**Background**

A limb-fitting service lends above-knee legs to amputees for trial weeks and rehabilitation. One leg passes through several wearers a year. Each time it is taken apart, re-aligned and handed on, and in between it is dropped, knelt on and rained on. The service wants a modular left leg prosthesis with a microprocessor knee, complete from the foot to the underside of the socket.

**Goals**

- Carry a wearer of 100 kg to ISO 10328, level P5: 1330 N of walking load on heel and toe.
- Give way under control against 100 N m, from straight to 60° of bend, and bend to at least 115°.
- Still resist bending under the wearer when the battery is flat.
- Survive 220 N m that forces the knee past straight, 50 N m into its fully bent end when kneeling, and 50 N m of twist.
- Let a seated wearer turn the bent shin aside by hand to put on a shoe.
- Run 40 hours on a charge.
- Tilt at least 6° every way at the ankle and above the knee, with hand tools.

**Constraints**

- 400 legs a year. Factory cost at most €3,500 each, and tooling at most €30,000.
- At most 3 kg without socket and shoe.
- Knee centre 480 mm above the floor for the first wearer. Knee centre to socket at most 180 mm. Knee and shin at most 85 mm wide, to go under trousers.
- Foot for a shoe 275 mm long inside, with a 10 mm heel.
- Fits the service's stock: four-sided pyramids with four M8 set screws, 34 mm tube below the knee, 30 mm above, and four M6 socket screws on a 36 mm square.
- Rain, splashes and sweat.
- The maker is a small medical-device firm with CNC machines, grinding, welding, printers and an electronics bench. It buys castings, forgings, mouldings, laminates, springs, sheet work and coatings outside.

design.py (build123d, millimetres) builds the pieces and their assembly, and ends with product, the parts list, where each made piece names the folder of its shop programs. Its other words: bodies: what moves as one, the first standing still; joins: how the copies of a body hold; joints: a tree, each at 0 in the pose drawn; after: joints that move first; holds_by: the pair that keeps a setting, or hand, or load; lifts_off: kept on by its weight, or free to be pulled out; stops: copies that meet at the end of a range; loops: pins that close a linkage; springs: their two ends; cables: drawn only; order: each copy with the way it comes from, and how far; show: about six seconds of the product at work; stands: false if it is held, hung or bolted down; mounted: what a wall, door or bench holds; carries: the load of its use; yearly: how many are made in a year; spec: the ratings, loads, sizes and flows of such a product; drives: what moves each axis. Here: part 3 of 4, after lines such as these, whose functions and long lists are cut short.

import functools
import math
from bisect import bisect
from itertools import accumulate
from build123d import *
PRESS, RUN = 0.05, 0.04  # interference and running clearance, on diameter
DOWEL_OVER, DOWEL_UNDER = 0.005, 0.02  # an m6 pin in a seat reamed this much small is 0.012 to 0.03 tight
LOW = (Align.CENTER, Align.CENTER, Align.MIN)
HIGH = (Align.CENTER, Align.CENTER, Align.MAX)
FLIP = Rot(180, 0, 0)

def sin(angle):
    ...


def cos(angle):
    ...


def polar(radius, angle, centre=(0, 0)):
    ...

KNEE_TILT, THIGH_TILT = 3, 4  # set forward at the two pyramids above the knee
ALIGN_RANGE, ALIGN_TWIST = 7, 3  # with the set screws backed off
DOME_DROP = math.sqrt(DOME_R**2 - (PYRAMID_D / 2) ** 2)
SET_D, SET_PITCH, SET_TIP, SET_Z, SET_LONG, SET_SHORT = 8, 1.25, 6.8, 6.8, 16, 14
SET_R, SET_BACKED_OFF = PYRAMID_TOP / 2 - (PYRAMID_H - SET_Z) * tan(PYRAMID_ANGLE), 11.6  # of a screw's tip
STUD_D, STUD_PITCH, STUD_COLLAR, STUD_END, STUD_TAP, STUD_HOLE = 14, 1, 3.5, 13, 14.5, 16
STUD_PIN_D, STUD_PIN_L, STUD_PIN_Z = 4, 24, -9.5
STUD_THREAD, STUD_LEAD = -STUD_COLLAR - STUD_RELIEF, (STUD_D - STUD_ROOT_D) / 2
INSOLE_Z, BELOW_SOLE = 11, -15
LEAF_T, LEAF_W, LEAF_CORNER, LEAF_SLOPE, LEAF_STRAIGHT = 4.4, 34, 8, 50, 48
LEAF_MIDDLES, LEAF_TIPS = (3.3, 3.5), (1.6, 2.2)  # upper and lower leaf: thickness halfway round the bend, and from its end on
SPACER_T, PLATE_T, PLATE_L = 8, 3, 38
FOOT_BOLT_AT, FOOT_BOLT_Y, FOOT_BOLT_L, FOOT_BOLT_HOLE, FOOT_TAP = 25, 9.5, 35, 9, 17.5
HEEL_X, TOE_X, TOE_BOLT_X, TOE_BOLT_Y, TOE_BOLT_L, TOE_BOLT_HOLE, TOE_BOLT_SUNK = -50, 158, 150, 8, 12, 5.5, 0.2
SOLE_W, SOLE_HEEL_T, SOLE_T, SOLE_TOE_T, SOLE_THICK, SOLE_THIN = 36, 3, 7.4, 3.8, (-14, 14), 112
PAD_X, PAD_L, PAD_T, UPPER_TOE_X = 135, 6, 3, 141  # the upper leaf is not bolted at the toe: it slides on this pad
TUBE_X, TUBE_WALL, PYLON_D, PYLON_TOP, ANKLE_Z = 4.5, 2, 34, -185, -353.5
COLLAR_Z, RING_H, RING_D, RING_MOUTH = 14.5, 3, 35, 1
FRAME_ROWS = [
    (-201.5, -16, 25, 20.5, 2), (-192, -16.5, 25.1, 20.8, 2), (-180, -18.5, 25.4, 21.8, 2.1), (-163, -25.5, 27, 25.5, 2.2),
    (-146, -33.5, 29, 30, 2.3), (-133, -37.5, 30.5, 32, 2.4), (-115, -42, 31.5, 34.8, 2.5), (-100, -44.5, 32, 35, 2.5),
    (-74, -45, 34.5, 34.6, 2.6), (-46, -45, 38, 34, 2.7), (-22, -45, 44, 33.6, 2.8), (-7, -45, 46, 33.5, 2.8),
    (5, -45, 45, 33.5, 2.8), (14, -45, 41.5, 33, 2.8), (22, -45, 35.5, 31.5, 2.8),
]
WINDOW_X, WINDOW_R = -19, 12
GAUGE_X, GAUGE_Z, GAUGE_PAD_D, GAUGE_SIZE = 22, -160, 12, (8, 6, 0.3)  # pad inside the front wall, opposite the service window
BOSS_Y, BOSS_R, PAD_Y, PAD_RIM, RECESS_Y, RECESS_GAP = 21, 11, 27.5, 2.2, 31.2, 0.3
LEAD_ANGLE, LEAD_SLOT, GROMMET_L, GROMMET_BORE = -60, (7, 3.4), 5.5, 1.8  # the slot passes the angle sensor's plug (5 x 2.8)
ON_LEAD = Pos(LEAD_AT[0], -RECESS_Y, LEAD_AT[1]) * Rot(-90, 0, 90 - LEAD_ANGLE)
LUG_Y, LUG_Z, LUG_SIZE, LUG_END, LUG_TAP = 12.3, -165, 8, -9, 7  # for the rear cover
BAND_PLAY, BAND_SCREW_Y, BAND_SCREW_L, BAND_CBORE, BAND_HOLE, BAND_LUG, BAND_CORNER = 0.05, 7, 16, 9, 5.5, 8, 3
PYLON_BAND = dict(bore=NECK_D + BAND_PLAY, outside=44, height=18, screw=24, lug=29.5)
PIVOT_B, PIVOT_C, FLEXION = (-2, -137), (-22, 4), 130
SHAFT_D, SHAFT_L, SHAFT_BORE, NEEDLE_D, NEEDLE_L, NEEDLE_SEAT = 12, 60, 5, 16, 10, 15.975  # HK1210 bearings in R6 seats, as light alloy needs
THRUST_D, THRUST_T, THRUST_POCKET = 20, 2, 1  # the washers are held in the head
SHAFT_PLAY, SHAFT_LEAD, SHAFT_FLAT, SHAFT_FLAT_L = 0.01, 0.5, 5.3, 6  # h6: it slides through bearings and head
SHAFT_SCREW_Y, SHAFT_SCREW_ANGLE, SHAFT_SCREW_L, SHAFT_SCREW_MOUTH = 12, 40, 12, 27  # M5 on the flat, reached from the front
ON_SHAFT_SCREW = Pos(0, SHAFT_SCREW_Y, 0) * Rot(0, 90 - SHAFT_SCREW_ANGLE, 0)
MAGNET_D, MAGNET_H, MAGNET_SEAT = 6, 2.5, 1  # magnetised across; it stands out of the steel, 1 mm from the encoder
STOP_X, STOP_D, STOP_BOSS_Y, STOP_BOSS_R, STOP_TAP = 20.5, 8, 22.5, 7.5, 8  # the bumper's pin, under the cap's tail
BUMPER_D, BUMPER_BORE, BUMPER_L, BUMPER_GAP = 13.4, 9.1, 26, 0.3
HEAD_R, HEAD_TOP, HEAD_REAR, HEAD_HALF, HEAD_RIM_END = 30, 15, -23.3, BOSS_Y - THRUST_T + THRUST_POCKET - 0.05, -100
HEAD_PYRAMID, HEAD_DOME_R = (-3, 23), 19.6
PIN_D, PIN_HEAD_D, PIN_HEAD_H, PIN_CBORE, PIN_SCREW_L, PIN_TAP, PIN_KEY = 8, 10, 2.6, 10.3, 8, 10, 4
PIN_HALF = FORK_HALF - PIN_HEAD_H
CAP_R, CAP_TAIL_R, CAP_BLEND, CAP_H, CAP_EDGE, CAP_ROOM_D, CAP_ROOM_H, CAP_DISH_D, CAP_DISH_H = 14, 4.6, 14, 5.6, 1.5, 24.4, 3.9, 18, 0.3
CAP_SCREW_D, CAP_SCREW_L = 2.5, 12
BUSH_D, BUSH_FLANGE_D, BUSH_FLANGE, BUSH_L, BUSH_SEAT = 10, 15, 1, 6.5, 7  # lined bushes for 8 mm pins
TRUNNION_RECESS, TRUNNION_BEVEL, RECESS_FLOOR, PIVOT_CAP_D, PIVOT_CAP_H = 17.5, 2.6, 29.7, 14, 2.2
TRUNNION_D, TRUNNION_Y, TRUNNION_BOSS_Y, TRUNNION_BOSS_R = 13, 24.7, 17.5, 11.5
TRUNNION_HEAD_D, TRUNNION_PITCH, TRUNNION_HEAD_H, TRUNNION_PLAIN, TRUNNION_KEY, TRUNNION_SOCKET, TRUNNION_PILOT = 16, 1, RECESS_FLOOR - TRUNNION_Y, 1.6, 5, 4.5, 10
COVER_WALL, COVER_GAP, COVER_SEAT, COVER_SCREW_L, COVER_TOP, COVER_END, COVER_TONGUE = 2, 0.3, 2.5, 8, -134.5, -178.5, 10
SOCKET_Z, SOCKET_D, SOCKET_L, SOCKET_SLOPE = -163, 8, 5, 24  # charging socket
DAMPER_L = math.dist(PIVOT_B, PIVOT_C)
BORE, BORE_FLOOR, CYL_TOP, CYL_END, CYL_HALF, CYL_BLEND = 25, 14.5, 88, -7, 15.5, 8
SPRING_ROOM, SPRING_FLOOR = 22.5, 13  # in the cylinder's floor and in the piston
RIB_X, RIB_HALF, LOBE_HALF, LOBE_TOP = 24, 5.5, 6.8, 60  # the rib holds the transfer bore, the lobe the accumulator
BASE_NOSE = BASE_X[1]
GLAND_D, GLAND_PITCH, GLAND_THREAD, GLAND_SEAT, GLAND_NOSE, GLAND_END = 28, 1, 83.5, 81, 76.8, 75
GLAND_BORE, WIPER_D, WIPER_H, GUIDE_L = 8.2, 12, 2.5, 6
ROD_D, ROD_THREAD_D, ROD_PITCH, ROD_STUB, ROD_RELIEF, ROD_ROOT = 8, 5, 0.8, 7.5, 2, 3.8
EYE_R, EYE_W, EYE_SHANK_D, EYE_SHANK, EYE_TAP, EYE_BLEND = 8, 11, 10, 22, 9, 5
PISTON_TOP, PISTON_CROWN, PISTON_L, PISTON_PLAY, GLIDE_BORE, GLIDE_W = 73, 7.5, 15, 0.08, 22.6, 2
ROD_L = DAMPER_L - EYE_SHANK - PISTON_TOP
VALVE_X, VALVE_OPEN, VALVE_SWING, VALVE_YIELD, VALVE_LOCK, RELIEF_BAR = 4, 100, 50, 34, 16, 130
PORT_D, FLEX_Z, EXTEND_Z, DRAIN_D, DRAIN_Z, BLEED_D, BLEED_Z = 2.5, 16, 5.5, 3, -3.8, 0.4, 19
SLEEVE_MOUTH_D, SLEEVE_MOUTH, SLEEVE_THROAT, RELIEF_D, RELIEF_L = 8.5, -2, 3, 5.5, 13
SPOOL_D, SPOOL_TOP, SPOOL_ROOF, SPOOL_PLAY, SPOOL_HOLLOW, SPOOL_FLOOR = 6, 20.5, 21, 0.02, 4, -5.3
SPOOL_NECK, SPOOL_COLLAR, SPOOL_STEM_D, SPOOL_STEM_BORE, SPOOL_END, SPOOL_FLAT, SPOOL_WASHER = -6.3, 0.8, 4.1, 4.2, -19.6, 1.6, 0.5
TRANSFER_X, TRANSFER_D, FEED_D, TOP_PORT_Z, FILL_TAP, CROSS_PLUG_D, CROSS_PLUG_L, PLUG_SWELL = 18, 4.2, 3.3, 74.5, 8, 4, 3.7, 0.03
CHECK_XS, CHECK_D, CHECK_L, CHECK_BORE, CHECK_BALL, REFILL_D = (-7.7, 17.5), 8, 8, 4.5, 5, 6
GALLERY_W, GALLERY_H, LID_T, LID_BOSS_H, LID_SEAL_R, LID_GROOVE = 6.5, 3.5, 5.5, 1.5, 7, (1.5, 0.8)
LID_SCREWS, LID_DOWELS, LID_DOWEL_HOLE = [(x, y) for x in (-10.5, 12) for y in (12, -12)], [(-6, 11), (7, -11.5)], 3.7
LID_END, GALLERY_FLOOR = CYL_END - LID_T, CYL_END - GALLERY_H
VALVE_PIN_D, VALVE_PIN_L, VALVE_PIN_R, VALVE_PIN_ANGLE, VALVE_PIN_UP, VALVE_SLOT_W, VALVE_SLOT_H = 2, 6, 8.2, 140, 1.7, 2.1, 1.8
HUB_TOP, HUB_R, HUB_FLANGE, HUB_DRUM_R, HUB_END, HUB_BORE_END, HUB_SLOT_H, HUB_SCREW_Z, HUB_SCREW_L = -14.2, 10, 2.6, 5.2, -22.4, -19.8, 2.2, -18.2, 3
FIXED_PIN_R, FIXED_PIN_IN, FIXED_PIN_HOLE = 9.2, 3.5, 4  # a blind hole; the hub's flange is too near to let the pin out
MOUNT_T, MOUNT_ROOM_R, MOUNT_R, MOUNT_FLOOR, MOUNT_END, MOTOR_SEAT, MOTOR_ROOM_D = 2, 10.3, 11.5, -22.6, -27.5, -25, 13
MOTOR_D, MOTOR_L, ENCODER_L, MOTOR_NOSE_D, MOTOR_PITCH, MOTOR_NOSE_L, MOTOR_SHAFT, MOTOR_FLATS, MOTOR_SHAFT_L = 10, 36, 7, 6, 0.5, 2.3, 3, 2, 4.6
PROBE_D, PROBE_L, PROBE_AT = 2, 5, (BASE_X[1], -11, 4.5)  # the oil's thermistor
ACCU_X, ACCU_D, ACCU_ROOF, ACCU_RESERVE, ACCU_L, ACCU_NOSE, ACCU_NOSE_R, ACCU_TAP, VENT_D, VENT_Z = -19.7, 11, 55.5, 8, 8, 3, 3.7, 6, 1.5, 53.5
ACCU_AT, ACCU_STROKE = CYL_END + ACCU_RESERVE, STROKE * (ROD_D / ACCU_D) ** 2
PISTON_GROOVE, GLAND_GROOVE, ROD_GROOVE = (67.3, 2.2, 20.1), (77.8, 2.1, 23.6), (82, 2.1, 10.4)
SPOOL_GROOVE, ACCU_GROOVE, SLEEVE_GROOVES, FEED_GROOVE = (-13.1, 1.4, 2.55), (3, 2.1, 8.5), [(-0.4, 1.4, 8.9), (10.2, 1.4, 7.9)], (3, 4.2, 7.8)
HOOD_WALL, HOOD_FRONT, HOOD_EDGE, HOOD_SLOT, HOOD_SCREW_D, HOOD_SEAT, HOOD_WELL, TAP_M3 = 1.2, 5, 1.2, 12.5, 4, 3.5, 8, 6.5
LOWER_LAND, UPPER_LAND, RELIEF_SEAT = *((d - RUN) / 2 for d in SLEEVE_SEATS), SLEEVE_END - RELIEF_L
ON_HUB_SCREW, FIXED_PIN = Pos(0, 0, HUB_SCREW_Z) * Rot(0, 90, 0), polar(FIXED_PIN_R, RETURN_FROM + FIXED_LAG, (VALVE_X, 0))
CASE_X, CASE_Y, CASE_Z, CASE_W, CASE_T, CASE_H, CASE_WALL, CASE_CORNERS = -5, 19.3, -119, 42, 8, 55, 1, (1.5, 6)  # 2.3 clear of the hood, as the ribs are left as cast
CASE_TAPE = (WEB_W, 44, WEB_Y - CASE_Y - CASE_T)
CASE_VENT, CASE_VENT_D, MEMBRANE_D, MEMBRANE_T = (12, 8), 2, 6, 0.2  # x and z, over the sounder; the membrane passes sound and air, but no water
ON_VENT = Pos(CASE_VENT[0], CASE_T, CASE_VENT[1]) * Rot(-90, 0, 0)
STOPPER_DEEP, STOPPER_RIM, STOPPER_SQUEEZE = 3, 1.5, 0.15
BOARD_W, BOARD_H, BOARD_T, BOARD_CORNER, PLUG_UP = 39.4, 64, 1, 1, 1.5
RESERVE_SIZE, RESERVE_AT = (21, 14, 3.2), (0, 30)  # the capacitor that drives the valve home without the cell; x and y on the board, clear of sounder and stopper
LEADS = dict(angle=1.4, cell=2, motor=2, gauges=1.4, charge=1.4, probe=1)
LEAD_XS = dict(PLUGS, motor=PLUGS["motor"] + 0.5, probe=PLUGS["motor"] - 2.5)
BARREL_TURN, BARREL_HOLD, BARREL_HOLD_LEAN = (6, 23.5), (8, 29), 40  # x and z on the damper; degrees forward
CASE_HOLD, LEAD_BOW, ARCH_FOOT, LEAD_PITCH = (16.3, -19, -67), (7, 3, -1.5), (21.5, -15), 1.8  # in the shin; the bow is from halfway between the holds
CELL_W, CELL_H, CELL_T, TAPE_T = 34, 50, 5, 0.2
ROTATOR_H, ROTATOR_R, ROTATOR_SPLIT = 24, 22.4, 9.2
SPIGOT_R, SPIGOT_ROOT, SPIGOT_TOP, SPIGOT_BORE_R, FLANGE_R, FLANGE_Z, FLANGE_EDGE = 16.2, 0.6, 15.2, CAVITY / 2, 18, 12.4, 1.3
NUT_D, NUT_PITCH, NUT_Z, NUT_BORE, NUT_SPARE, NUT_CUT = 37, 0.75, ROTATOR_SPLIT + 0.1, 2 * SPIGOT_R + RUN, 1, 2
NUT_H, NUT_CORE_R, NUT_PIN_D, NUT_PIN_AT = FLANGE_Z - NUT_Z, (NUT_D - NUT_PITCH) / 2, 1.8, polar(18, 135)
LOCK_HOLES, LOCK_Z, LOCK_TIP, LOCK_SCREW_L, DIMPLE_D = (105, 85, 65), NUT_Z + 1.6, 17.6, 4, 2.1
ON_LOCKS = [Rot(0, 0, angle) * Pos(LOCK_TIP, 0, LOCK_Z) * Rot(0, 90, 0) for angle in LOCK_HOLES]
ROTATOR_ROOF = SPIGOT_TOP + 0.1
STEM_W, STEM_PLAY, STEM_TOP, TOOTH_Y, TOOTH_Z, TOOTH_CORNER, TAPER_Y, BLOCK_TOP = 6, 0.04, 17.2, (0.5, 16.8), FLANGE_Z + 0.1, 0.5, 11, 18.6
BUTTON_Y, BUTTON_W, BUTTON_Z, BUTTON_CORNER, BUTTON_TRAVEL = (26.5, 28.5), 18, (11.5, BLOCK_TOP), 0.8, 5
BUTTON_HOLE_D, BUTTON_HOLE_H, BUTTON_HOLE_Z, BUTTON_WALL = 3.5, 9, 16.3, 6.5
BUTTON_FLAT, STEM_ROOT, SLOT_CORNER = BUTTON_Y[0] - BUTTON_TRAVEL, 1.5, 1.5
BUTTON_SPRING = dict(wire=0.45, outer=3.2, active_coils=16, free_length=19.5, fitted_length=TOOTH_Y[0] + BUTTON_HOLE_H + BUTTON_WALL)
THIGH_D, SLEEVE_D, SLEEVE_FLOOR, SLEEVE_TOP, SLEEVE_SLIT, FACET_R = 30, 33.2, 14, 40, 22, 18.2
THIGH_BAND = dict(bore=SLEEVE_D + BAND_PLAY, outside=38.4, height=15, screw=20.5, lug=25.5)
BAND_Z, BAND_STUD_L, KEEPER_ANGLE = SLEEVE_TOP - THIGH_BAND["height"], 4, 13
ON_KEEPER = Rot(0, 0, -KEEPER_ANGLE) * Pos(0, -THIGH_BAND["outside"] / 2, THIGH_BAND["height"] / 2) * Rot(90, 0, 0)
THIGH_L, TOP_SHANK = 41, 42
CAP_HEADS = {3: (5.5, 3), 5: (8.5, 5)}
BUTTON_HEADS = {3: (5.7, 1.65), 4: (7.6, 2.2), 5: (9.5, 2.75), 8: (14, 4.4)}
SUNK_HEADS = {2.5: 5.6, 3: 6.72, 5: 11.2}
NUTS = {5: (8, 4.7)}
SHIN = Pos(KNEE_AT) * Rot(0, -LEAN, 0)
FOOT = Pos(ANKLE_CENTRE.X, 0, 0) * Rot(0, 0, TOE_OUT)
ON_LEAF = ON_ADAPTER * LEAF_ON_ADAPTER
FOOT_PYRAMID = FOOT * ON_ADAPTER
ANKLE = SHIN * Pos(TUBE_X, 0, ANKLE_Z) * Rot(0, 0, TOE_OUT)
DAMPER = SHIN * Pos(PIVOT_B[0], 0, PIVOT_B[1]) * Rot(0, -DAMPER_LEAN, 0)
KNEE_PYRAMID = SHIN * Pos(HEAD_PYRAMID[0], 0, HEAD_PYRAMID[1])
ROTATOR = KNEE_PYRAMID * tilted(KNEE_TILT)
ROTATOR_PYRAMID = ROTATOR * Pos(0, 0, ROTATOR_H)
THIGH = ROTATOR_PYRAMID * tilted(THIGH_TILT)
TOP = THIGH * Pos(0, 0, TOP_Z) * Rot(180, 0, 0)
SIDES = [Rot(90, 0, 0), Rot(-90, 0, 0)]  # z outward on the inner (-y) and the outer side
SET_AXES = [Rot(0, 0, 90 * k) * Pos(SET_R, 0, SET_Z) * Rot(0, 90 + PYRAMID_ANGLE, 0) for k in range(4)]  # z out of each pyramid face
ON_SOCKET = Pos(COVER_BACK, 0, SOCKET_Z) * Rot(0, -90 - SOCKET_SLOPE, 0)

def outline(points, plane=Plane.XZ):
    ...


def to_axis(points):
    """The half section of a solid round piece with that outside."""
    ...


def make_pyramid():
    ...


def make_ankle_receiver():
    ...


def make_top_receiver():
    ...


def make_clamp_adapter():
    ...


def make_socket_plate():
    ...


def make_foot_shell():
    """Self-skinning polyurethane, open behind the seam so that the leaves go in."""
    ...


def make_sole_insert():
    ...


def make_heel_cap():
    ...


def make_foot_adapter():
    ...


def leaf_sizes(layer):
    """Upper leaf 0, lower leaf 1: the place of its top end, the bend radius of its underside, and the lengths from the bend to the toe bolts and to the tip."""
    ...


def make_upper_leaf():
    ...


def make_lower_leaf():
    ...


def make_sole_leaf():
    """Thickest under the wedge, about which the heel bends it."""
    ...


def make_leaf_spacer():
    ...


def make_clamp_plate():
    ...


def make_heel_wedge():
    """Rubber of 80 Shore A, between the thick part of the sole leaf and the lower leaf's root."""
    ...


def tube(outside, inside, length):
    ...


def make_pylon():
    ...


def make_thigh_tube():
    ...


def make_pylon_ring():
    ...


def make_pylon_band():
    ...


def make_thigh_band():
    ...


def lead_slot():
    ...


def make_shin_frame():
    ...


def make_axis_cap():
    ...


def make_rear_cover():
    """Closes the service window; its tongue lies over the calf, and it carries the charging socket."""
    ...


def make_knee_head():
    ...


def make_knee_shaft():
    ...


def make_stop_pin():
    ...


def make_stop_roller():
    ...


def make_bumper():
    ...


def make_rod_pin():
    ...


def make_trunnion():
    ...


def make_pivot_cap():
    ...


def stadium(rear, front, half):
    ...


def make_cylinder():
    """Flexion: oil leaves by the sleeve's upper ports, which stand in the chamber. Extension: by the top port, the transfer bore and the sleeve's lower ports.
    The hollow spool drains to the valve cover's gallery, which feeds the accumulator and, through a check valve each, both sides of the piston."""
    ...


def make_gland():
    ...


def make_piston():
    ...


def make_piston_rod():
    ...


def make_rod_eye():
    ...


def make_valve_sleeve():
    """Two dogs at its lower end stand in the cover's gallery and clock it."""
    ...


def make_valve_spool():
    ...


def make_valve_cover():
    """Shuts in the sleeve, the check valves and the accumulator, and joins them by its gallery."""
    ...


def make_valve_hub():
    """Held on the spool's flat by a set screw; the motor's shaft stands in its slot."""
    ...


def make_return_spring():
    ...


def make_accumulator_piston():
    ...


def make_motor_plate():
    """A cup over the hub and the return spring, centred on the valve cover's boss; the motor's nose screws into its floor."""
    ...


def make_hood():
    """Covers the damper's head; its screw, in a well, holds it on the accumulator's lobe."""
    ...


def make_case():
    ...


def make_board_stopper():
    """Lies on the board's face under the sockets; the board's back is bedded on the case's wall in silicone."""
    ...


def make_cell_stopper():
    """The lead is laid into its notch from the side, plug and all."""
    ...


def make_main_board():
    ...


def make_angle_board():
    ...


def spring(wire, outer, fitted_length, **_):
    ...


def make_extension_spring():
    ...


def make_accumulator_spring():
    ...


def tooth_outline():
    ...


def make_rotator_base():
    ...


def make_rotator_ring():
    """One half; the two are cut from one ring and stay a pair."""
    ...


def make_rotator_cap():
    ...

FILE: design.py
def make_release_button():
    """Its tooth stands in the base's notch; pushed in, it leaves the notch and the cap can turn."""
    with BuildPart() as button:
        with BuildSketch(Plane.XY.offset(BUTTON_Z[0])), Locations((0, -BUTTON_Y[0])):
            RectangleRounded(BUTTON_W, BUTTON_Y[1] - BUTTON_Y[0], BUTTON_CORNER, align=(Align.CENTER, Align.MAX))
        extrude(amount=BUTTON_Z[1] - BUTTON_Z[0])
        half = [(STEM_W / 2, -TAPER_Y), (STEM_W / 2, STEM_ROOT - BUTTON_Y[0]), (STEM_W / 2 + STEM_ROOT, -BUTTON_Y[0], -STEM_ROOT)]
        stem = [*half, (-half[2][0], half[2][1]), (-half[1][0], half[1][1], -STEM_ROOT), (-half[0][0], half[0][1])]
        extrude(outline(stem, Plane.XY.offset(ROTATOR_ROOF)), amount=BLOCK_TOP - ROTATOR_ROOF, dir=(0, 0, 1))
        extrude(Pos(0, 0, TOOTH_Z) * tooth_outline(), amount=BLOCK_TOP - TOOTH_Z, dir=(0, 0, 1))
        with Locations((0, -TOOTH_Y[1], STEM_TOP)):
            Box(BUTTON_W, BUTTON_Y[0] - TOOTH_Y[1], BLOCK_TOP, align=(Align.CENTER, Align.MAX, Align.MIN), mode=Mode.SUBTRACT)
        with Locations(Pos(0, -TOOTH_Y[0], BUTTON_HOLE_Z) * SIDES[0]):
            Cylinder(BUTTON_HOLE_D / 2, BUTTON_HOLE_H, align=LOW, mode=Mode.SUBTRACT)
    return button.part


def make_button_spring():
    return spring(**BUTTON_SPRING)


# ---------------------------------------------------------------- bought parts
def screw(head, d, length, key, top):
    """head: its outside from the top down to the shank."""
    with BuildPart() as part:
        revolve(to_axis([*head, (d / 2, min(0.6, 0.12 * d) - length), (d / 2 - min(0.6, 0.12 * d), -length)]))
        with BuildSketch(Plane.XY.offset(top)):
            RegularPolygon(key / 2, 6, major_radius=False)
        extrude(amount=-0.6 * key, mode=Mode.SUBTRACT)
    return part.part


def cap_screw(d, length):
    across, high = CAP_HEADS[d]
    return screw([(across / 2 - 0.08 * d, high), (across / 2, 0.9 * high), (across / 2, 0), (d / 2, 0)], d, length, 0.8 * d, high)


def button_screw(d, length):
    across, high = BUTTON_HEADS[d]
    return screw([(0.4 * d, high), (across / 2, 0.15 * high, 0.7 * across), (across / 2, 0), (d / 2, 0)], d, length, 0.62 * d, high)


def sunk_screw(d, length):
    return screw([(SUNK_HEADS[d] / 2, 0), (d / 2, (d - SUNK_HEADS[d]) / 2)], d, length, 0.62 * d, 0)


def set_screw(d, length):
    return screw([(d / 2, 0)], d, length, d / 2, 0)


def nut(d):
    across, high = NUTS[d]
    with BuildPart() as part:
        with BuildSketch():
            RegularPolygon(across / 2, 6, major_radius=False)
            Circle(d / 2, mode=Mode.SUBTRACT)
        extrude(amount=high)
    return part.part


def o_ring(bore, cord):
    with BuildPart() as ring:
        Torus((bore + cord) / 2, cord / 2)
    return ring.part


def plug(d, length):
    with BuildPart() as part:
        Cylinder(d / 2, length, align=HIGH)
    return part.part


def ball_valve(d, length, bore, ball):
    with BuildPart() as valve:
        add(tube(d + PLUG_SWELL, bore, length))
        with Locations((0, 0, length / 2)):
            Sphere(ball / 2)
    return valve.part


def make_check_valve():
    """Its ball lies on the seat and lifts for oil that flows up z."""
    return ball_valve(CHECK_D, CHECK_L, CHECK_BORE, CHECK_BALL)


def make_relief_valve():
    """Its ball lifts for oil that flows down z."""
    return ball_valve(RELIEF_D, RELIEF_L, PORT_D, SLEEVE_THROAT)


def make_cover_seal():
    """An O-ring, laid round the gallery."""
    with BuildPart() as ring:
        path = stadium(ACCU_X, BASE_NOSE, LID_SEAL_R).wire()
        with BuildSketch(Plane(path @ 0, z_dir=path % 0)):
            Circle(0.5)
        sweep(path=path)
    return ring.part


def make_lead_grommet():
    with BuildPart() as grommet:
        extrude(lead_slot(), amount=GROMMET_L)
        Hole(GROMMET_BORE / 2)
    return grommet.part


def make_magnet():
    with BuildPart() as magnet:
        Cylinder(MAGNET_D / 2, MAGNET_H, align=LOW)
    return magnet.part


def make_flanged_bush():
    with BuildPart() as bush:
        Cylinder((BUSH_D + PRESS) / 2, BUSH_L, align=HIGH)
        Cylinder(BUSH_FLANGE_D / 2, BUSH_FLANGE, align=LOW)
        Hole(PIN_D / 2)
    return bush.part


def make_motor_case():
    with BuildPart() as case:
        Cylinder(MOTOR_D / 2, MOTOR_L, align=HIGH)
        Cylinder(MOTOR_NOSE_D / 2, MOTOR_NOSE_L, align=LOW)
        with Locations((0, 0, MOTOR_NOSE_L)):
            Hole(MOTOR_SHAFT / 2 + RUN / 2, MOTOR_NOSE_L + 5)
    return case.part


def make_motor_shaft():
    with BuildPart() as shaft:
        with Locations((0, 0, -5)):
            Cylinder(MOTOR_SHAFT / 2, MOTOR_SHAFT_L + 5, align=LOW)
        with Locations(*((way * (MOTOR_FLATS + MOTOR_SHAFT) / 2, 0, MOTOR_NOSE_L) for way in (1, -1))):
            Box(MOTOR_SHAFT, MOTOR_SHAFT, MOTOR_SHAFT_L, align=LOW, mode=Mode.SUBTRACT)
    return shaft.part


def make_cell():
    with BuildPart() as cell:
        Box(CELL_W, CELL_T, CELL_H, align=(Align.CENTER, Align.MAX, Align.MIN))
        fillet(cell.edges().filter_by(Axis.Z), 1.5)
    return cell.part


def strip(length, width, thickness):
    with BuildPart() as part:
        Box(length, width, thickness, align=LOW)
    return part.part


def dowel(d, length):
    with BuildPart() as pin:
        Cylinder(d / 2, length)
        chamfer(pin.edges().filter_by(GeomType.CIRCLE), d / 12)
    return pin.part


def seated_screws(receiver, pyramid, length):
    """The places of a receiver's four set screws, each run in until its tip meets the pyramid's face."""
    places = []
    for axis in SET_AXES:
        hole, face = Plane(receiver * axis), Plane(pyramid * axis)
        square = hole.z_dir.dot(face.z_dir)
        out = (SET_TIP / 2 * math.sqrt(max(0, 1 - square**2)) - (hole.origin - face.origin).dot(face.z_dir)) / square
        places.append(receiver * axis * Pos(0, 0, out + length))
    return places


def middle(sizes):
    return Pos(0, 0, sizes[0] + sizes[1] / 2)


def both_sides(place, x, y, z):
    return [place * Pos(x, way * y, z) * side for way, side in zip((-1, 1), SIDES)]


ANKLE_SCREWS = seated_screws(ANKLE, FOOT_PYRAMID, SET_LONG)
KNEE_SCREWS = seated_screws(ROTATOR, KNEE_PYRAMID, SET_SHORT)
THIGH_SCREWS = seated_screws(THIGH, ROTATOR_PYRAMID, SET_SHORT)
TOP_SCREWS = seated_screws(TOP, TOP, SET_SHORT)
VALVE = DAMPER * Pos(VALVE_X, 0, 0)
CASES = [SHIN * Pos(CASE_X, way * CASE_Y, CASE_Z) * Rot(0, 0, 90 - 90 * way) for way in (-1, 1)]  # the controller's on the inner side, the cell's on the outer
ON_BOARD = SHIN * Pos(CASE_X, -CASE_Y - CASE_WALL, CASE_Z + CASE_WALL) * SIDES[0]
ON_CELL = CASES[1] * Pos(0, CASE_T - CASE_WALL - TAPE_T, CASE_WALL)
ON_PYLON_BAND = SHIN * Pos(TUBE_X, 0, FRAME_ROWS[0][0] - PYLON_BAND["height"])
ON_THIGH_BAND = THIGH * Pos(0, 0, BAND_Z)
ON_GAUGES = SHIN * Pos(GAUGE_X, 0, GAUGE_Z) * Rot(0, -90, 0)
AT_C = DAMPER * Pos(0, 0, DAMPER_L)

if __name__ == "__main__":
    pyramid, stud_pin, short_set, long_set = make_pyramid(), dowel(STUD_PIN_D + DOWEL_OVER, STUD_PIN_L), set_screw(SET_D, SET_SHORT), set_screw(SET_D, SET_LONG)
    foot_bolt, toe_bolt, band_screw = button_screw(8, FOOT_BOLT_L), sunk_screw(5, TOE_BOLT_L), cap_screw(5, BAND_SCREW_L)
    needle, thrust = tube(NEEDLE_D, SHAFT_D - SHAFT_PLAY + RUN, NEEDLE_L), tube(THRUST_D + PRESS, SHAFT_D + 0.25, THRUST_T)
    axis_cap, axis_cap_screw, cover_screw = make_axis_cap(), sunk_screw(CAP_SCREW_D, CAP_SCREW_L), button_screw(3, COVER_SCREW_L)
    trunnion, pivot_cap, bush, check = make_trunnion(), make_pivot_cap(), make_flanged_bush(), make_check_valve()
    cross_plug, valve_pin, plate_screw = plug(CROSS_PLUG_D + PLUG_SWELL, CROSS_PLUG_L), dowel(VALVE_PIN_D + DOWEL_OVER, VALVE_PIN_L), cap_screw(3, 12)
    case, case_tape, membrane, roller = make_case(), strip(*CASE_TAPE), plug(MEMBRANE_D, MEMBRANE_T), make_stop_roller()
    half_ring, toe_nut, stack = make_rotator_ring(), nut(5), 2 * LEAF_T + SPACER_T + PLATE_T
    assembly = Compound(children=[
        FOOT * make_foot_shell(),  # Foot shell-1
        FOOT * make_sole_insert(),  # Sole insert-1
        FOOT * make_heel_cap(),  # Heel cap-1
        FOOT_PYRAMID * make_foot_adapter(),  # Foot adapter-1
        *[place * pyramid for place in (FOOT_PYRAMID, KNEE_PYRAMID)],  # Pyramid
        *[place * Pos(0, 0, STUD_PIN_Z) * SIDES[1] * stud_pin for place in (FOOT_PYRAMID, KNEE_PYRAMID)],  # Stud pin
        FOOT * leaf_sizes(0)[0] * make_upper_leaf(),  # Upper leaf-1
        FOOT * leaf_sizes(1)[0] * make_leaf_spacer(),  # Leaf spacer-1
        FOOT * leaf_sizes(1)[0] * make_lower_leaf(),  # Lower leaf-1
        FOOT * ON_LEAF * Pos(0, 0, -stack) * make_clamp_plate(),  # Clamp plate-1
        *[FOOT * ON_LEAF * Pos(FOOT_BOLT_AT, way * FOOT_BOLT_Y, -stack) * FLIP * foot_bolt for way in (1, -1)],  # Foot bolt
        FOOT * Pos(PAD_X, 0, INSOLE_Z + SOLE_TOE_T + LEAF_TIPS[1]) * strip(PAD_L, LEAF_W, PAD_T),  # Toe pad-1
        FOOT * make_heel_wedge(),  # Heel wedge-1
        FOOT * Pos(0, 0, INSOLE_Z) * make_sole_leaf(),  # Sole leaf-1
        *[FOOT * Pos(TOE_BOLT_X, way * TOE_BOLT_Y, INSOLE_Z + TOE_BOLT_SUNK) * FLIP * toe_bolt for way in (1, -1)],  # Toe bolt
        *[FOOT * Pos(TOE_BOLT_X, way * TOE_BOLT_Y, INSOLE_Z + SOLE_TOE_T + LEAF_TIPS[1]) * toe_nut for way in (1, -1)],  # Toe nut
        ANKLE * make_ankle_receiver(),  # Ankle receiver-1
        *[place * long_set for place in ANKLE_SCREWS],  # Ankle set screw
        ANKLE * Pos(0, 0, COLLAR_Z) * make_pylon_ring(),  # Pylon ring-1
        ANKLE * Pos(0, 0, COLLAR_Z + RING_H) * make_pylon(),  # Pylon-1
        ON_GAUGES * strip(*GAUGE_SIZE),  # Strain gauges-1
        SHIN * make_shin_frame(),  # Shin frame-1
        ON_PYLON_BAND * make_pylon_band(),  # Pylon band-1
        ON_PYLON_BAND * Pos(-PYLON_BAND["screw"], BAND_SCREW_Y, PYLON_BAND["height"] / 2) * SIDES[1] * band_screw,  # Band screw-1
        SHIN * make_rear_cover(),  # Rear cover-1
        *[SHIN * Pos(WINDOW_X - COVER_SEAT, way * LUG_Y, LUG_Z) * Rot(0, -90, 0) * cover_screw for way in (1, -1)],  # Cover screw
        SHIN * ON_SOCKET * plug(SOCKET_D, SOCKET_L),  # Charging socket-1
        *[place * needle for place in both_sides(SHIN, 0, RECESS_Y - NEEDLE_L, 0)],  # Needle bearing
        *[place * thrust for place in both_sides(SHIN, 0, HEAD_HALF - THRUST_POCKET, 0)],  # Thrust washer
        SHIN * Pos(STOP_X, 0, 0) * SIDES[0] * make_stop_pin(),  # Stop pin-1
        *[place * roller for place in both_sides(SHIN, STOP_X, 0, 0)],  # Stop roller
        SHIN * Pos(STOP_X, BUMPER_L / 2, 0) * SIDES[0] * make_bumper(),  # Bumper-1
        *[place * axis_cap for place in both_sides(SHIN, 0, RECESS_Y, 0)],  # Axis cap
        *[place * axis_cap_screw for place in both_sides(SHIN, STOP_X, RECESS_Y + CAP_H, 0)],  # Axis cap screw
        SHIN * Pos(0, -RECESS_Y - CAP_ROOM_H, 0) * SIDES[1] * make_angle_board(),  # Angle board-1
        SHIN * ON_LEAD * make_lead_grommet(),  # Lead grommet-1
        *[place * trunnion for place in both_sides(SHIN, PIVOT_B[0], TRUNNION_Y, PIVOT_B[1])],  # Trunnion
        *[place * pivot_cap for place in both_sides(SHIN, PIVOT_B[0], RECESS_FLOOR, PIVOT_B[1])],  # Pivot cap
        DAMPER * make_cylinder(),  # Cylinder-1
        *[place * bush for place in both_sides(DAMPER, 0, CYL_HALF, 0)],  # Trunnion bush
        *[DAMPER * Pos(x, 0, CYL_END) * check for x in CHECK_XS],  # Check valve
        *[DAMPER * Pos(RIB_X, 0, z) * Rot(0, 90, 0) * cross_plug for z in (EXTEND_Z, TOP_PORT_Z)],  # Cross plug
        DAMPER * Pos(PROBE_AT) * Rot(0, 90, 0) * plug(PROBE_D, PROBE_L),  # Oil thermistor-1
        DAMPER * Pos(TRANSFER_X, 0, CYL_TOP) * tube(9, 5.1, 1),  # Fill seal-1
        DAMPER * Pos(TRANSFER_X, 0, CYL_TOP + 1) * button_screw(5, 8),  # Fill screw-1
        DAMPER * Pos(ACCU_X, 0, ACCU_AT) * make_accumulator_piston(),  # Accumulator piston-1
        DAMPER * Pos(ACCU_X, 0, ACCU_AT) * middle(ACCU_GROOVE) * o_ring(8.3, 1.5),  # Accumulator seal-1
        DAMPER * Pos(ACCU_X, 0, ACCU_AT + ACCU_L) * make_accumulator_spring(),  # Accumulator spring-1
        VALVE * make_valve_sleeve(),  # Valve sleeve-1

        VALVE * middle(SLEEVE_GROOVES[0]) * o_ring(8.7, 1),  # Lower sleeve seal-1
        VALVE * middle(SLEEVE_GROOVES[1]) * o_ring(7.7, 1),  # Upper sleeve seal-1
        VALVE * Pos(0, 0, RELIEF_SEAT) * make_relief_valve(),  # Relief valve-1
        VALVE * make_valve_spool(),  # Valve spool-1
        VALVE * middle(SPOOL_GROOVE) * o_ring(2.4, 1),  # Spool seal-1
        VALVE * Pos(0, 0, GALLERY_FLOOR) * tube(SPOOL_D, SPOOL_STEM_BORE, SPOOL_WASHER),  # Spool washer-1
        DAMPER * make_valve_cover(),  # Valve cover-1
        DAMPER * Pos(0, 0, CYL_END - LID_GROOVE[1] / 2) * make_cover_seal(),  # Cover seal-1
        VALVE * make_valve_hub(),  # Valve hub-1
        VALVE * ON_HUB_SCREW * Pos(0, 0, SPOOL_FLAT + HUB_SCREW_L) * set_screw(2, HUB_SCREW_L),  # Hub screw-1
        VALVE * Pos(*polar(VALVE_PIN_R, VALVE_PIN_ANGLE), HUB_TOP + VALVE_PIN_UP - VALVE_PIN_L / 2) * valve_pin,  # Valve pin-1
        DAMPER * Pos(*FIXED_PIN, MOUNT_FLOOR - FIXED_PIN_IN + VALVE_PIN_L / 2) * valve_pin,  # Valve pin-2
        DAMPER * Pos(*LID_DOWELS[0], CYL_END) * valve_pin,  # Valve pin-3
        DAMPER * Pos(*LID_DOWELS[1], CYL_END) * valve_pin,  # Valve pin-4
        VALVE * make_return_spring(),  # Return spring-1
        DAMPER * make_motor_plate(),  # Motor plate-1
        VALVE * Pos(0, 0, MOTOR_SEAT) * make_motor_case(),  # Valve motor-1
        VALVE * Pos(0, 0, MOTOR_SEAT) * make_motor_shaft(),  # Valve motor shaft-1
        *[DAMPER * Pos(*at, LID_END - MOUNT_T) * FLIP * plate_screw for at in LID_SCREWS],  # Plate screw
        DAMPER * Pos(0, 0, SPRING_FLOOR) * make_extension_spring(),  # Extension spring-1
        DAMPER * make_piston(),  # Piston-1
        DAMPER * middle(PISTON_GROOVE) * o_ring(19.85, 1.5),  # Piston seal-1
        DAMPER * middle(PISTON_GROOVE) * Pos(0, 0, -GLIDE_W / 2) * tube(BORE, GLIDE_BORE, GLIDE_W),  # Glide ring-1
        DAMPER * Pos(0, 0, PISTON_TOP + ROD_L / 2) * make_piston_rod(),  # Piston rod-1
        DAMPER * make_gland(),  # Gland-1
        DAMPER * middle(GLAND_GROOVE) * o_ring(23.3, 1.5),  # Gland seal-1
        DAMPER * middle(ROD_GROOVE) * o_ring(7.7, 1.5),  # Rod seal-1
        DAMPER * Pos(0, 0, GLAND_END) * tube(BUSH_D + PRESS, ROD_D + RUN, GUIDE_L),  # Rod guide-1
        DAMPER * Pos(0, 0, CYL_TOP - WIPER_H) * tube(WIPER_D + PRESS, ROD_D, WIPER_H),  # Wiper-1
        AT_C * make_rod_eye(),  # Rod eye-1
        AT_C * Pos(0, 5, 0) * SIDES[0] * tube(BUSH_D + PRESS, PIN_D, 10),  # Eye bush-1
        DAMPER * make_hood(),  # Hood-1
        DAMPER * Pos(ACCU_X, 0, LOBE_TOP + HOOD_SEAT) * button_screw(HOOD_SCREW_D, 8),  # Hood screw-1
        *[place * case for place in CASES],  # Case
        *[place * case_tape for place in both_sides(SHIN, PIVOT_B[0], CASE_Y + CASE_T, CASE_Z + CASE_TAPE[1] / 2)],  # Case tape
        *[place * ON_VENT * FLIP * membrane for place in CASES],  # Vent membrane
        ON_BOARD * make_main_board(),  # Main board-1
        ON_BOARD * Pos(*RESERVE_AT, BOARD_T) * strip(*RESERVE_SIZE),  # Reserve capacitor-1
        CASES[0] * Pos(0, 0, CASE_H) * make_board_stopper(),  # Board stopper-1
        ON_CELL * Pos(0, 0, CELL_H / 2) * SIDES[1] * strip(CELL_W, CELL_H, TAPE_T),  # Cell tape-1
        ON_CELL * make_cell(),  # Cell-1
        CASES[1] * Pos(0, 0, CASE_H) * make_cell_stopper(),  # Cell stopper-1
        SHIN * make_knee_head(),  # Knee head-1
        SHIN * SIDES[0] * Rot(0, 0, SHAFT_SCREW_ANGLE) * make_knee_shaft(),  # Knee shaft-1
        SHIN * ON_SHAFT_SCREW * Pos(0, 0, SHAFT_FLAT + SHAFT_SCREW_L) * set_screw(5, SHAFT_SCREW_L),  # Shaft screw-1
        SHIN * Pos(0, MAGNET_SEAT - SHAFT_L / 2, 0) * SIDES[0] * make_magnet(),  # Magnet-1
        AT_C * Pos(0, -PIN_HALF, 0) * SIDES[0] * make_rod_pin(),  # Rod pin-1
        AT_C * Pos(0, PIN_HALF, 0) * SIDES[1] * button_screw(5, PIN_SCREW_L),  # Rod pin screw-1
        ROTATOR * make_rotator_base(),  # Rotator base-1
        ROTATOR * make_rotator_cap(),  # Rotator cap-1
        ROTATOR * ON_LOCKS[0] * Pos(0, 0, LOCK_SCREW_L) * set_screw(2, LOCK_SCREW_L),  # Lock screw-1
        *[ROTATOR * Pos(0, 0, NUT_Z) * Rot(0, 0, angle) * half_ring for angle in (0, 180)],  # Rotator ring
        ROTATOR * make_release_button(),  # Release button-1
        ROTATOR * Pos(0, BUTTON_WALL, BUTTON_HOLE_Z) * SIDES[0] * make_button_spring(),  # Button spring-1
        *[place * short_set for place in KNEE_SCREWS],  # Black set screw
        *[place * short_set for place in THIGH_SCREWS + TOP_SCREWS],  # Set screw
        THIGH * make_clamp_adapter(),  # Clamp adapter-1
        ON_THIGH_BAND * make_thigh_band(),  # Thigh band-1
        ON_THIGH_BAND * Pos(-THIGH_BAND["screw"], BAND_SCREW_Y, THIGH_BAND["height"] / 2) * SIDES[1] * band_screw,  # Band screw-2
        ON_THIGH_BAND * ON_KEEPER * sunk_screw(3, BAND_STUD_L),  # Band keeper-1
        THIGH * Pos(0, 0, SLEEVE_FLOOR + THIGH_L) * FLIP * make_thigh_tube(),  # Thigh tube-1
        TOP * make_top_receiver(),  # Top receiver-1
        TOP * make_socket_plate(),  # Socket plate-1
    ])


# ---------------------------------------------------------------- product
def at(place, x=0, y=0, z=0):
    return [round(v, 3) for v in (place * Pos(x, y, z)).position]


def along(place, x=0, y=0, z=0):
    return [round(v, 5) for v in ((place * Pos(x, y, z)).position - place.position).normalized()]


def copies(name, count, first=1):
    return [f"{name}-{k}" for k in range(first, first + count)]


def made(name, material, finish, **more):
    return name, {"folder": name.lower().replace(" ", "_"), "material": material, "finish": finish, **more}


def bought(name, what, finish=None, material=None, grams=None, **more):
    return name, {"bought": what, **{k: v for k, v in dict(finish=finish, material=material, grams=grams).items() if v}, **more}


def thread(male, d, pitch, start, end):
    return {"male": male, "d": d, "pitch": pitch, "from": list(start), "to": list(end)}


def stud_thread(x, z):
    return thread(False, STUD_D, STUD_PITCH, (x, 0, z - STUD_COLLAR), (x, 0, z - STUD_TAP))


def put(names, place=SHIN, way=(0, 0, 1), travel=30, **more):
    return {"put": [names] if isinstance(names, str) else names, "from": along(place, *way), "travel": travel, **more}


def route(name, place, *moves):
    """A step of several straight moves, from the piece's place outward."""
    return {"put": [name], "path": [[round(v, 2) for v in (place * Pos(move)).position - place.position] for move in moves]}


def first(name):
    return {"put": [name]}


def group(name, *steps):
    return {"group": name, "steps": list(steps)}


def stretched_on(name):
    return {"put": [name], "in_place": "opened"}


def accumulator_at(flexion):
    """How far the oil that the rod displaces lifts the accumulator's piston."""
    pin = polar(math.hypot(*PIVOT_C), math.degrees(math.atan2(PIVOT_C[1], PIVOT_C[0])) + flexion)
    return round((DAMPER_L - math.dist(pin, PIVOT_B)) * (ROD_D / ACCU_D) ** 2, 1)


def cable(d, *points):
    """Points: body, place, position, and the cable's direction there."""
    return {"d": d, "finish": "black rubber", "through": [[body, at(place, *where), along(place, *way)] for body, place, where, way in points]}


UP, DOWN, FRONT, REAR, INNER, OUTER = (0, 0, 1), (0, 0, -1), (1, 0, 0), (-1, 0, 0), (0, -1, 0), (0, 1, 0)
AL7075, AL6061, STEEL420, STEEL4140 = "aluminium 7075-T6", "aluminium 6061-T6", "stainless steel 420", "alloy steel 42CrMo4"
VALVE_MOTOR = "coreless planetary gear motor 10 x 36, 64:1, 3 V 0.6 A, with encoder"
SKIN, BLACK, BLACK_METAL, DARK_METAL = "#c4866a plastic", "#1c1c1e plastic", "black anodised", "dark grey anodised"

# The set screws are tightened to 15 N m, with thread locker once the leg is aligned; they stay joints here
# Alignment joints: name, body with the pyramid, body with the receiver, pyramid's place, receiver's place, set screws, their length, pyramid's copy, tilt as set
ALIGNMENTS = [
    ("ankle", "foot", "pylon", FOOT_PYRAMID, ANKLE, zip(copies("Ankle set screw", 4), ANKLE_SCREWS), SET_LONG, "Pyramid-1", 0),
    ("knee alignment", "head", "rotator", KNEE_PYRAMID, ROTATOR, zip(copies("Black set screw", 4), KNEE_SCREWS), SET_SHORT, "Pyramid-2", KNEE_TILT),
    ("thigh alignment", "rotator cap", "thigh", ROTATOR_PYRAMID, THIGH, zip(copies("Set screw", 4), THIGH_SCREWS), SET_SHORT, "Rotator cap-1", THIGH_TILT),
    ("socket alignment", "socket", "thigh tube", TOP, TOP, zip(copies("Set screw", 4, 5), TOP_SCREWS), SET_SHORT, "Socket plate-1", 0),
]
alignment_joints, screw_bodies, screw_steps = [], {}, {}
for name, male, female, boss, receiver, screws, length, boss_copy, tilt in ALIGNMENTS:
    screws, backed_off = list(screws), {}
    for k, (copy, place) in enumerate(screws):
        tip = (receiver.inverse() * place * Pos(0, 0, -length)).position
        joint = f"{name} screw {k + 1}"
        backed_off[joint], off_thread = (round((radius - math.hypot(tip.X, tip.Y)) / SET_PITCH * 36) * 10 for radius in (SET_BACKED_OFF, ROTATOR_R + 1))
        screw_bodies[joint] = [copy]
        alignment_joints.append({"name": joint, "type": "screw", "on": female, "moves": joint, "at": at(place), "axis": along(place, *UP), "pitch": SET_PITCH,
                                 "range": [0, off_thread], "comes_out": True})
    on, moves = (female, male) if male in ("foot", "socket") else (male, female)
    alignment_joints.append({"name": name, "type": "ball", "on": on, "moves": moves, "at": at(boss, z=-DOME_DROP), "axis": along(boss, *UP), "after": backed_off, "lifts_off": True,
                             "range": {"tilt": [-ALIGN_RANGE, ALIGN_RANGE], "lean": [tilt - ALIGN_RANGE, tilt + ALIGN_RANGE], "turn": [-ALIGN_TWIST, ALIGN_TWIST]}, "holds_by": [screws[0][0], boss_copy]})
    screw_steps[name] = [put(copy, place, UP, 17) for copy, place in screws]

PLUG_Y, PLUG_Z, STOPPER_TOP = -CASE_Y - CASE_WALL - BOARD_T - PLUG_UP, CASE_Z + CASE_WALL + BOARD_H, CASE_Z + CASE_H + STOPPER_RIM
MOTOR_LEAD_Z = MOTOR_SEAT - MOTOR_L + ENCODER_L


def to_plug(name):
    """The last points of a lead: down into its socket on the board's tongue."""
    return [("shin", SHIN, (CASE_X + LEAD_XS[name], PLUG_Y, z), DOWN) for z in (PLUG_Z + 2, PLUG_Z)]


def arch_to_plug(name, foot):
    """From foot (x, y) a lead arches over the tongue's edge to its plug."""
    across = (CASE_X + LEAD_XS[name] - foot[0], PLUG_Y - foot[1], 0)
    crown = (foot[0] + across[0] / 2, foot[1] + across[1] / 2, PLUG_Z + 2 + math.hypot(*across) / 2)
    return [("shin", SHIN, (*foot, PLUG_Z + 2), UP), ("shin", SHIN, crown, across), *to_plug(name)]


def up_the_front(name, low, high):
    """A lead rises from low to high (x, y) between the controller's case and the frame's front wall, and arches over to its plug."""
    return [("shin", SHIN, (*low, CASE_Z + 5), UP), *arch_to_plug(name, high)]


def on_barrel(name, ahead, x, z, lean=0):
    """A point of a lead that lies on the barrel's inner flank and leans forward round it."""
    radius = CYL_HALF + LEADS[name] / 2
    angle = -math.degrees(math.acos((x + ahead * cos(lean)) / radius))
    return "cylinder", DAMPER, (*polar(radius, angle), z - ahead * sin(lean)), (*polar(sin(lean), angle + 90), cos(lean))


def off_the_damper(name, ahead=0):
    """A lead leaves the damper beside its pivot and crosses to the controller's case in a slack bow; the second lead lies ahead of the first."""
    last, beside = on_barrel(name, ahead, *BARREL_HOLD, BARREL_HOLD_LEAN), Vector(ahead, 0, 0)
    start, end = (SHIN.inverse() * DAMPER * Pos(last[2])).position, Vector(CASE_HOLD) + beside
    return [on_barrel(name, ahead, *BARREL_TURN), last, ("shin", SHIN, (start + end) / 2 + Vector(LEAD_BOW), end - start), ("shin", SHIN, end, UP),
            *arch_to_plug(name, (ARCH_FOOT[0] + ahead, ARCH_FOOT[1]))]


product = {
    "name": "Above-knee leg prosthesis with a microprocessor knee",
    "yearly": 400,
    "pieces": dict([
        made("Foot shell", "foam", SKIN), made("Sole insert", "foam", SKIN), made("Heel cap", "foam", SKIN), made("Heel wedge", "rubber NR", "black rubber"),
        made("Upper leaf", STEEL4140, "black paint"), made("Lower leaf", STEEL4140, "black paint"), made("Sole leaf", AL7075, "black paint"),
        made("Leaf spacer", AL7075, BLACK_METAL), made("Clamp plate", AL7075, "aluminium"), made("Foot adapter", AL7075, DARK_METAL, threads=[stud_thread(0, 0)]),
        made("Pyramid", STEEL420, "stainless steel", threads=[thread(True, STUD_D, STUD_PITCH, (0, 0, STUD_THREAD), (0, 0, -STUD_END))]),
        made("Ankle receiver", STEEL420, "stainless steel"), made("Pylon ring", AL6061, BLACK_METAL), made("Pylon", AL6061, "aluminium"),
        made("Shin frame", "aluminium A356", "#bfa699 paint",
             threads=[thread(False, TRUNNION_HEAD_D, TRUNNION_PITCH, *((PIVOT_B[0], way * y, PIVOT_B[1]) for y in (RECESS_FLOOR, TRUNNION_Y + TRUNNION_PLAIN))) for way in (1, -1)]),
        made("Pylon band", AL7075, DARK_METAL), made("Rear cover", "PA12", BLACK), made("Axis cap", "PA12", BLACK), made("Hood", "PA12", BLACK),
        made("Stop pin", STEEL4140, "blackened steel"), made("Stop roller", AL7075, "aluminium"), made("Bumper", "rubber NBR", "black rubber"), made("Pivot cap", "acetal (POM)", BLACK),
        made("Trunnion", STEEL420, "blackened steel", threads=[thread(True, TRUNNION_HEAD_D, TRUNNION_PITCH, (0, 0, TRUNNION_HEAD_H), (0, 0, TRUNNION_PLAIN))]),
        made("Knee head", AL7075, "aluminium", threads=[stud_thread(*HEAD_PYRAMID)]),
        made("Knee shaft", "bearing steel 100Cr6", "steel"), made("Rod pin", STEEL420, "blackened steel"),
        made("Cylinder", AL7075, BLACK_METAL, threads=[thread(False, GLAND_D, GLAND_PITCH, (0, 0, CYL_TOP), (0, 0, GLAND_THREAD))]),
        made("Gland", AL7075, "aluminium", threads=[thread(True, GLAND_D, GLAND_PITCH, (0, 0, CYL_TOP), (0, 0, GLAND_THREAD + 1))]),
        made("Piston", "phosphor bronze", "bronze", threads=[thread(False, ROD_THREAD_D, ROD_PITCH, (0, 0, PISTON_TOP), (0, 0, PISTON_TOP - PISTON_CROWN))]),
        made("Piston rod", STEEL420, "stainless steel", threads=[thread(True, ROD_THREAD_D, ROD_PITCH, (0, 0, way * (ROD_L / 2 + ROD_RELIEF)), (0, 0, way * (ROD_L / 2 + ROD_STUB))) for way in (1, -1)]),
        made("Rod eye", STEEL420, "stainless steel", threads=[thread(False, ROD_THREAD_D, ROD_PITCH, (0, 0, -EYE_SHANK), (0, 0, EYE_TAP - EYE_SHANK))]),
        made("Valve spool", STEEL420, "stainless steel"), made("Valve sleeve", STEEL420, "stainless steel"), made("Valve cover", AL7075, "aluminium"), made("Valve hub", AL7075, "aluminium"),
        made("Accumulator piston", "brass C360", "brass"), made("Return spring", "spring steel", "steel"),
        made("Motor plate", AL6061, "aluminium", threads=[thread(False, MOTOR_NOSE_D, MOTOR_PITCH, (VALVE_X, 0, MOTOR_SEAT), (VALVE_X, 0, MOUNT_FLOOR))]),
        made("Extension spring", "spring steel", "steel"), made("Accumulator spring", "spring steel", "steel"), made("Button spring", "stainless steel 304", "stainless steel"),
        made("Main board", "FR4", "green"), made("Angle board", "FR4", "green"), made("Case", "PA12", BLACK), made("Board stopper", "silicone", "black rubber"), made("Cell stopper", "silicone", "black rubber"),
        made("Rotator base", STEEL420, "blackened steel"), made("Release button", STEEL420, "blackened steel"),
        made("Rotator cap", STEEL420, "blackened steel", threads=[thread(False, NUT_D, NUT_PITCH, (0, 0, ROTATOR_SPLIT), (0, 0, FLANGE_Z + NUT_SPARE))]),
        made("Rotator ring", STEEL4140, "blackened steel", threads=[thread(True, NUT_D, NUT_PITCH, (0, 0, NUT_H), (0, 0, 0))]),
        made("Clamp adapter", STEEL420, "stainless steel"), made("Thigh band", AL7075, BLACK_METAL), made("Thigh tube", AL6061, "aluminium"),
        made("Top receiver", STEEL420, "stainless steel"), made("Socket plate", STEEL420, "stainless steel"),
        bought("Stud pin", "hardened dowel pin 4 m6 x 24, ISO 8734", "steel", "steel", 2.4),
        bought("Toe pad", "nylon wear strip 34 x 6 x 3", "black plastic", "PA6", 0.7),
        bought("Ankle set screw", "ISO4026 M8x16", "zinc steel"), bought("Set screw", "ISO4026 M8x14", "zinc steel"), bought("Black set screw", "ISO4026 M8x14", "blackened steel"),
        bought("Foot bolt", "ISO7380 M8x35"), bought("Toe bolt", "ISO10642 M5x12"), bought("Toe nut", "ISO4032 M5"), bought("Shaft screw", "ISO4026 M5x12"),
        bought("Band screw", "ISO4762 M5x16"), bought("Band keeper", "ISO10642 M3x4", "stainless steel"), bought("Rod pin screw", "ISO7380 M5x8", "blackened steel"),
        bought("Cover screw", "ISO7380 M3x8", "blackened steel"), bought("Hood screw", "ISO7380 M4x8", "blackened steel"), bought("Axis cap screw", "ISO10642 M2.5x12", "blackened steel"),
        bought("Fill screw", "ISO7380 M5x8"), bought("Plate screw", "ISO4762 M3x12"), bought("Hub screw", "ISO4026 M2x3"), bought("Lock screw", "ISO4026 M2x4", "blackened steel"),
        bought("Valve pin", "hardened dowel pin 2 m6 x 6, ISO 8734", "steel", "steel", 0.15),
        bought("Magnet", "MAGNET 6x2.5"),
        bought("Needle bearing", "drawn cup needle bearing HK1210, 12 x 16 x 10", "steel", "steel", 4.6),
        bought("Thrust washer", "polymer thrust washer 12 x 20 x 2", "grey plastic", "acetal (POM)", 0.6),
        bought("Trunnion bush", "PTFE-lined flanged bush 8 x 10 x 7.5", "bronze", "bronze", 2.5),
        bought("Eye bush", "PTFE-lined bush 8 x 10 x 10", "bronze", "bronze", 2), bought("Rod guide", "PTFE-lined bush 8 x 10 x 6", "bronze", "bronze", 1.2),
        bought("Wiper", "metal-cased rod wiper 8 x 12 x 2.5, NBR", "black rubber", "rubber NBR", 0.2),
        *(bought(name, f"O-ring {size}, NBR 70", "black rubber", "rubber NBR", grams) for name, size, grams in (
            ("Piston seal", "20 x 1.5", 0.2), ("Gland seal", "23.5 x 1.5", 0.2), ("Rod seal", "8 x 1.5", 0.1), ("Accumulator seal", "8.5 x 1.5", 0.1), ("Spool seal", "2.5 x 1", 0.01),
            ("Lower sleeve seal", "8.5 x 1", 0.03), ("Upper sleeve seal", "7.5 x 1", 0.03), ("Cover seal", "35.5 x 1", 0.1))),
        bought("Glide ring", "PTFE piston glide ring 25 x 22.6 x 2, 250 bar", "grey plastic", "PTFE", 0.4, flexible=True),
        bought("Spool washer", "PTFE thrust washer 4.2 x 6 x 0.5", "white plastic", "PTFE", 0.02),
        bought("Fill seal", "copper sealing washer DIN 7603 5 x 9 x 1", "copper", "copper", 0.4),
        bought("Check valve", "press-in check valve 8 x 8, 280 bar, opens at 0.1 bar", "stainless steel", "stainless steel", 2),
        bought("Relief valve", "press-in relief valve 5.5 x 13, opens at 130 bar", "stainless steel", "stainless steel", 1.6),
        bought("Cross plug", "expander plug 4 x 3.7, 280 bar", "stainless steel", "stainless steel", 0.3),
        bought("Valve motor", VALVE_MOTOR, "steel", "steel", 14, threads=[thread(True, MOTOR_NOSE_D, MOTOR_PITCH, (0, 0, 0), (0, 0, MOTOR_NOSE_L))]),
        bought("Valve motor shaft", VALVE_MOTOR, "steel", "steel", 0.5),
        bought("Oil thermistor", "NTC thermistor probe 10 k, 2 x 5, 3.3 V", "stainless steel", "stainless steel", 0.1),
        bought("Cell", "lithium polymer cell 503450, 3.7 V 1000 mAh, with protection and thermistor", "aluminium", "aluminium", 19),
        bought("Reserve capacitor", "flat low-resistance supercapacitor 21 x 14 x 3.2, 0.47 F, 5.5 V", "aluminium", "aluminium", 1.6),
        bought("Cell tape", "stretch-release tape 34 x 50 x 0.2, with pull tab", "white plastic", "foam", 0.3),
        bought("Case tape", "acrylic foam tape 10 x 44 x 0.8", "grey plastic", "foam", 0.3),
        bought("Vent membrane", "self-adhesive acoustic vent 6 x 0.2, IP67", "black plastic", "fabric", 0.004),
        bought("Lead grommet", "slit oval silicone grommet 7 x 3.4 x 5.5", "black rubber", "silicone", 0.1),
        bought("Charging socket", "sealed magnetic charging socket 8 x 5, 5 V 1 A", "steel", "steel", 1.2),
        bought("Strain gauges", "foil strain gauge full bridge 4 x 3000 ohm on polyimide strip, 3.3 V", "#b8742c plastic", "plastic", 0.02),
    ]),
    "bodies": {
        "head": ["Knee head-1", "Knee shaft-1", "Shaft screw-1", "Magnet-1", "Rod pin-1", "Rod pin screw-1", "Pyramid-2", "Stud pin-2", *copies("Thrust washer", 2)],
        "foot": ["Foot shell-1", "Sole insert-1", "Heel cap-1", "Heel wedge-1", "Sole leaf-1", "Lower leaf-1", "Leaf spacer-1", "Upper leaf-1", "Clamp plate-1", "Foot adapter-1", "Pyramid-1",
                 "Stud pin-1", "Toe pad-1", *(c for name in ("Foot bolt", "Toe bolt", "Toe nut") for c in copies(name, 2))],
        "pylon": ["Ankle receiver-1", "Pylon ring-1", "Pylon-1"],
        "shin": ["Shin frame-1", "Pylon band-1", "Band screw-1", "Rear cover-1", "Charging socket-1", "Stop pin-1", "Bumper-1", "Angle board-1", "Lead grommet-1", "Strain gauges-1",
                 "Main board-1", "Reserve capacitor-1", "Board stopper-1", "Cell tape-1", "Cell-1", "Cell stopper-1",
                 *(c for name in ("Cover screw", "Needle bearing", "Stop roller", "Axis cap", "Axis cap screw", "Trunnion", "Pivot cap", "Case", "Case tape", "Vent membrane") for c in copies(name, 2))],
        "cylinder": ["Cylinder-1", "Fill seal-1", "Fill screw-1", "Accumulator spring-1", "Extension spring-1", "Gland-1", "Gland seal-1", "Rod seal-1", "Rod guide-1", "Wiper-1", "Hood-1", "Hood screw-1",
                     "Valve sleeve-1", "Lower sleeve seal-1", "Upper sleeve seal-1", "Relief valve-1", "Spool washer-1", "Valve cover-1", "Cover seal-1", "Return spring-1", "Motor plate-1", "Valve motor-1",
                     "Oil thermistor-1", *copies("Valve pin", 3, 2), *copies("Plate screw", 4), *(c for name in ("Trunnion bush", "Check valve", "Cross plug") for c in copies(name, 2))],
        "rod": ["Piston-1", "Piston seal-1", "Glide ring-1", "Piston rod-1", "Rod eye-1", "Eye bush-1"],
        "spool": ["Valve spool-1", "Spool seal-1", "Valve hub-1", "Hub screw-1", "Valve pin-1", "Valve motor shaft-1"],
        "accumulator": ["Accumulator piston-1", "Accumulator seal-1"],
        "rotator": ["Rotator base-1"],
        "rotator cap": ["Rotator cap-1", *copies("Rotator ring", 2), "Lock screw-1", "Button spring-1"],
        "button": ["Release button-1"],
        "thigh": ["Clamp adapter-1", "Thigh band-1", "Band screw-2", "Band keeper-1"],
        "thigh tube": ["Thigh tube-1", "Top receiver-1"],
        "socket": ["Socket plate-1"],
        **screw_bodies,
    },
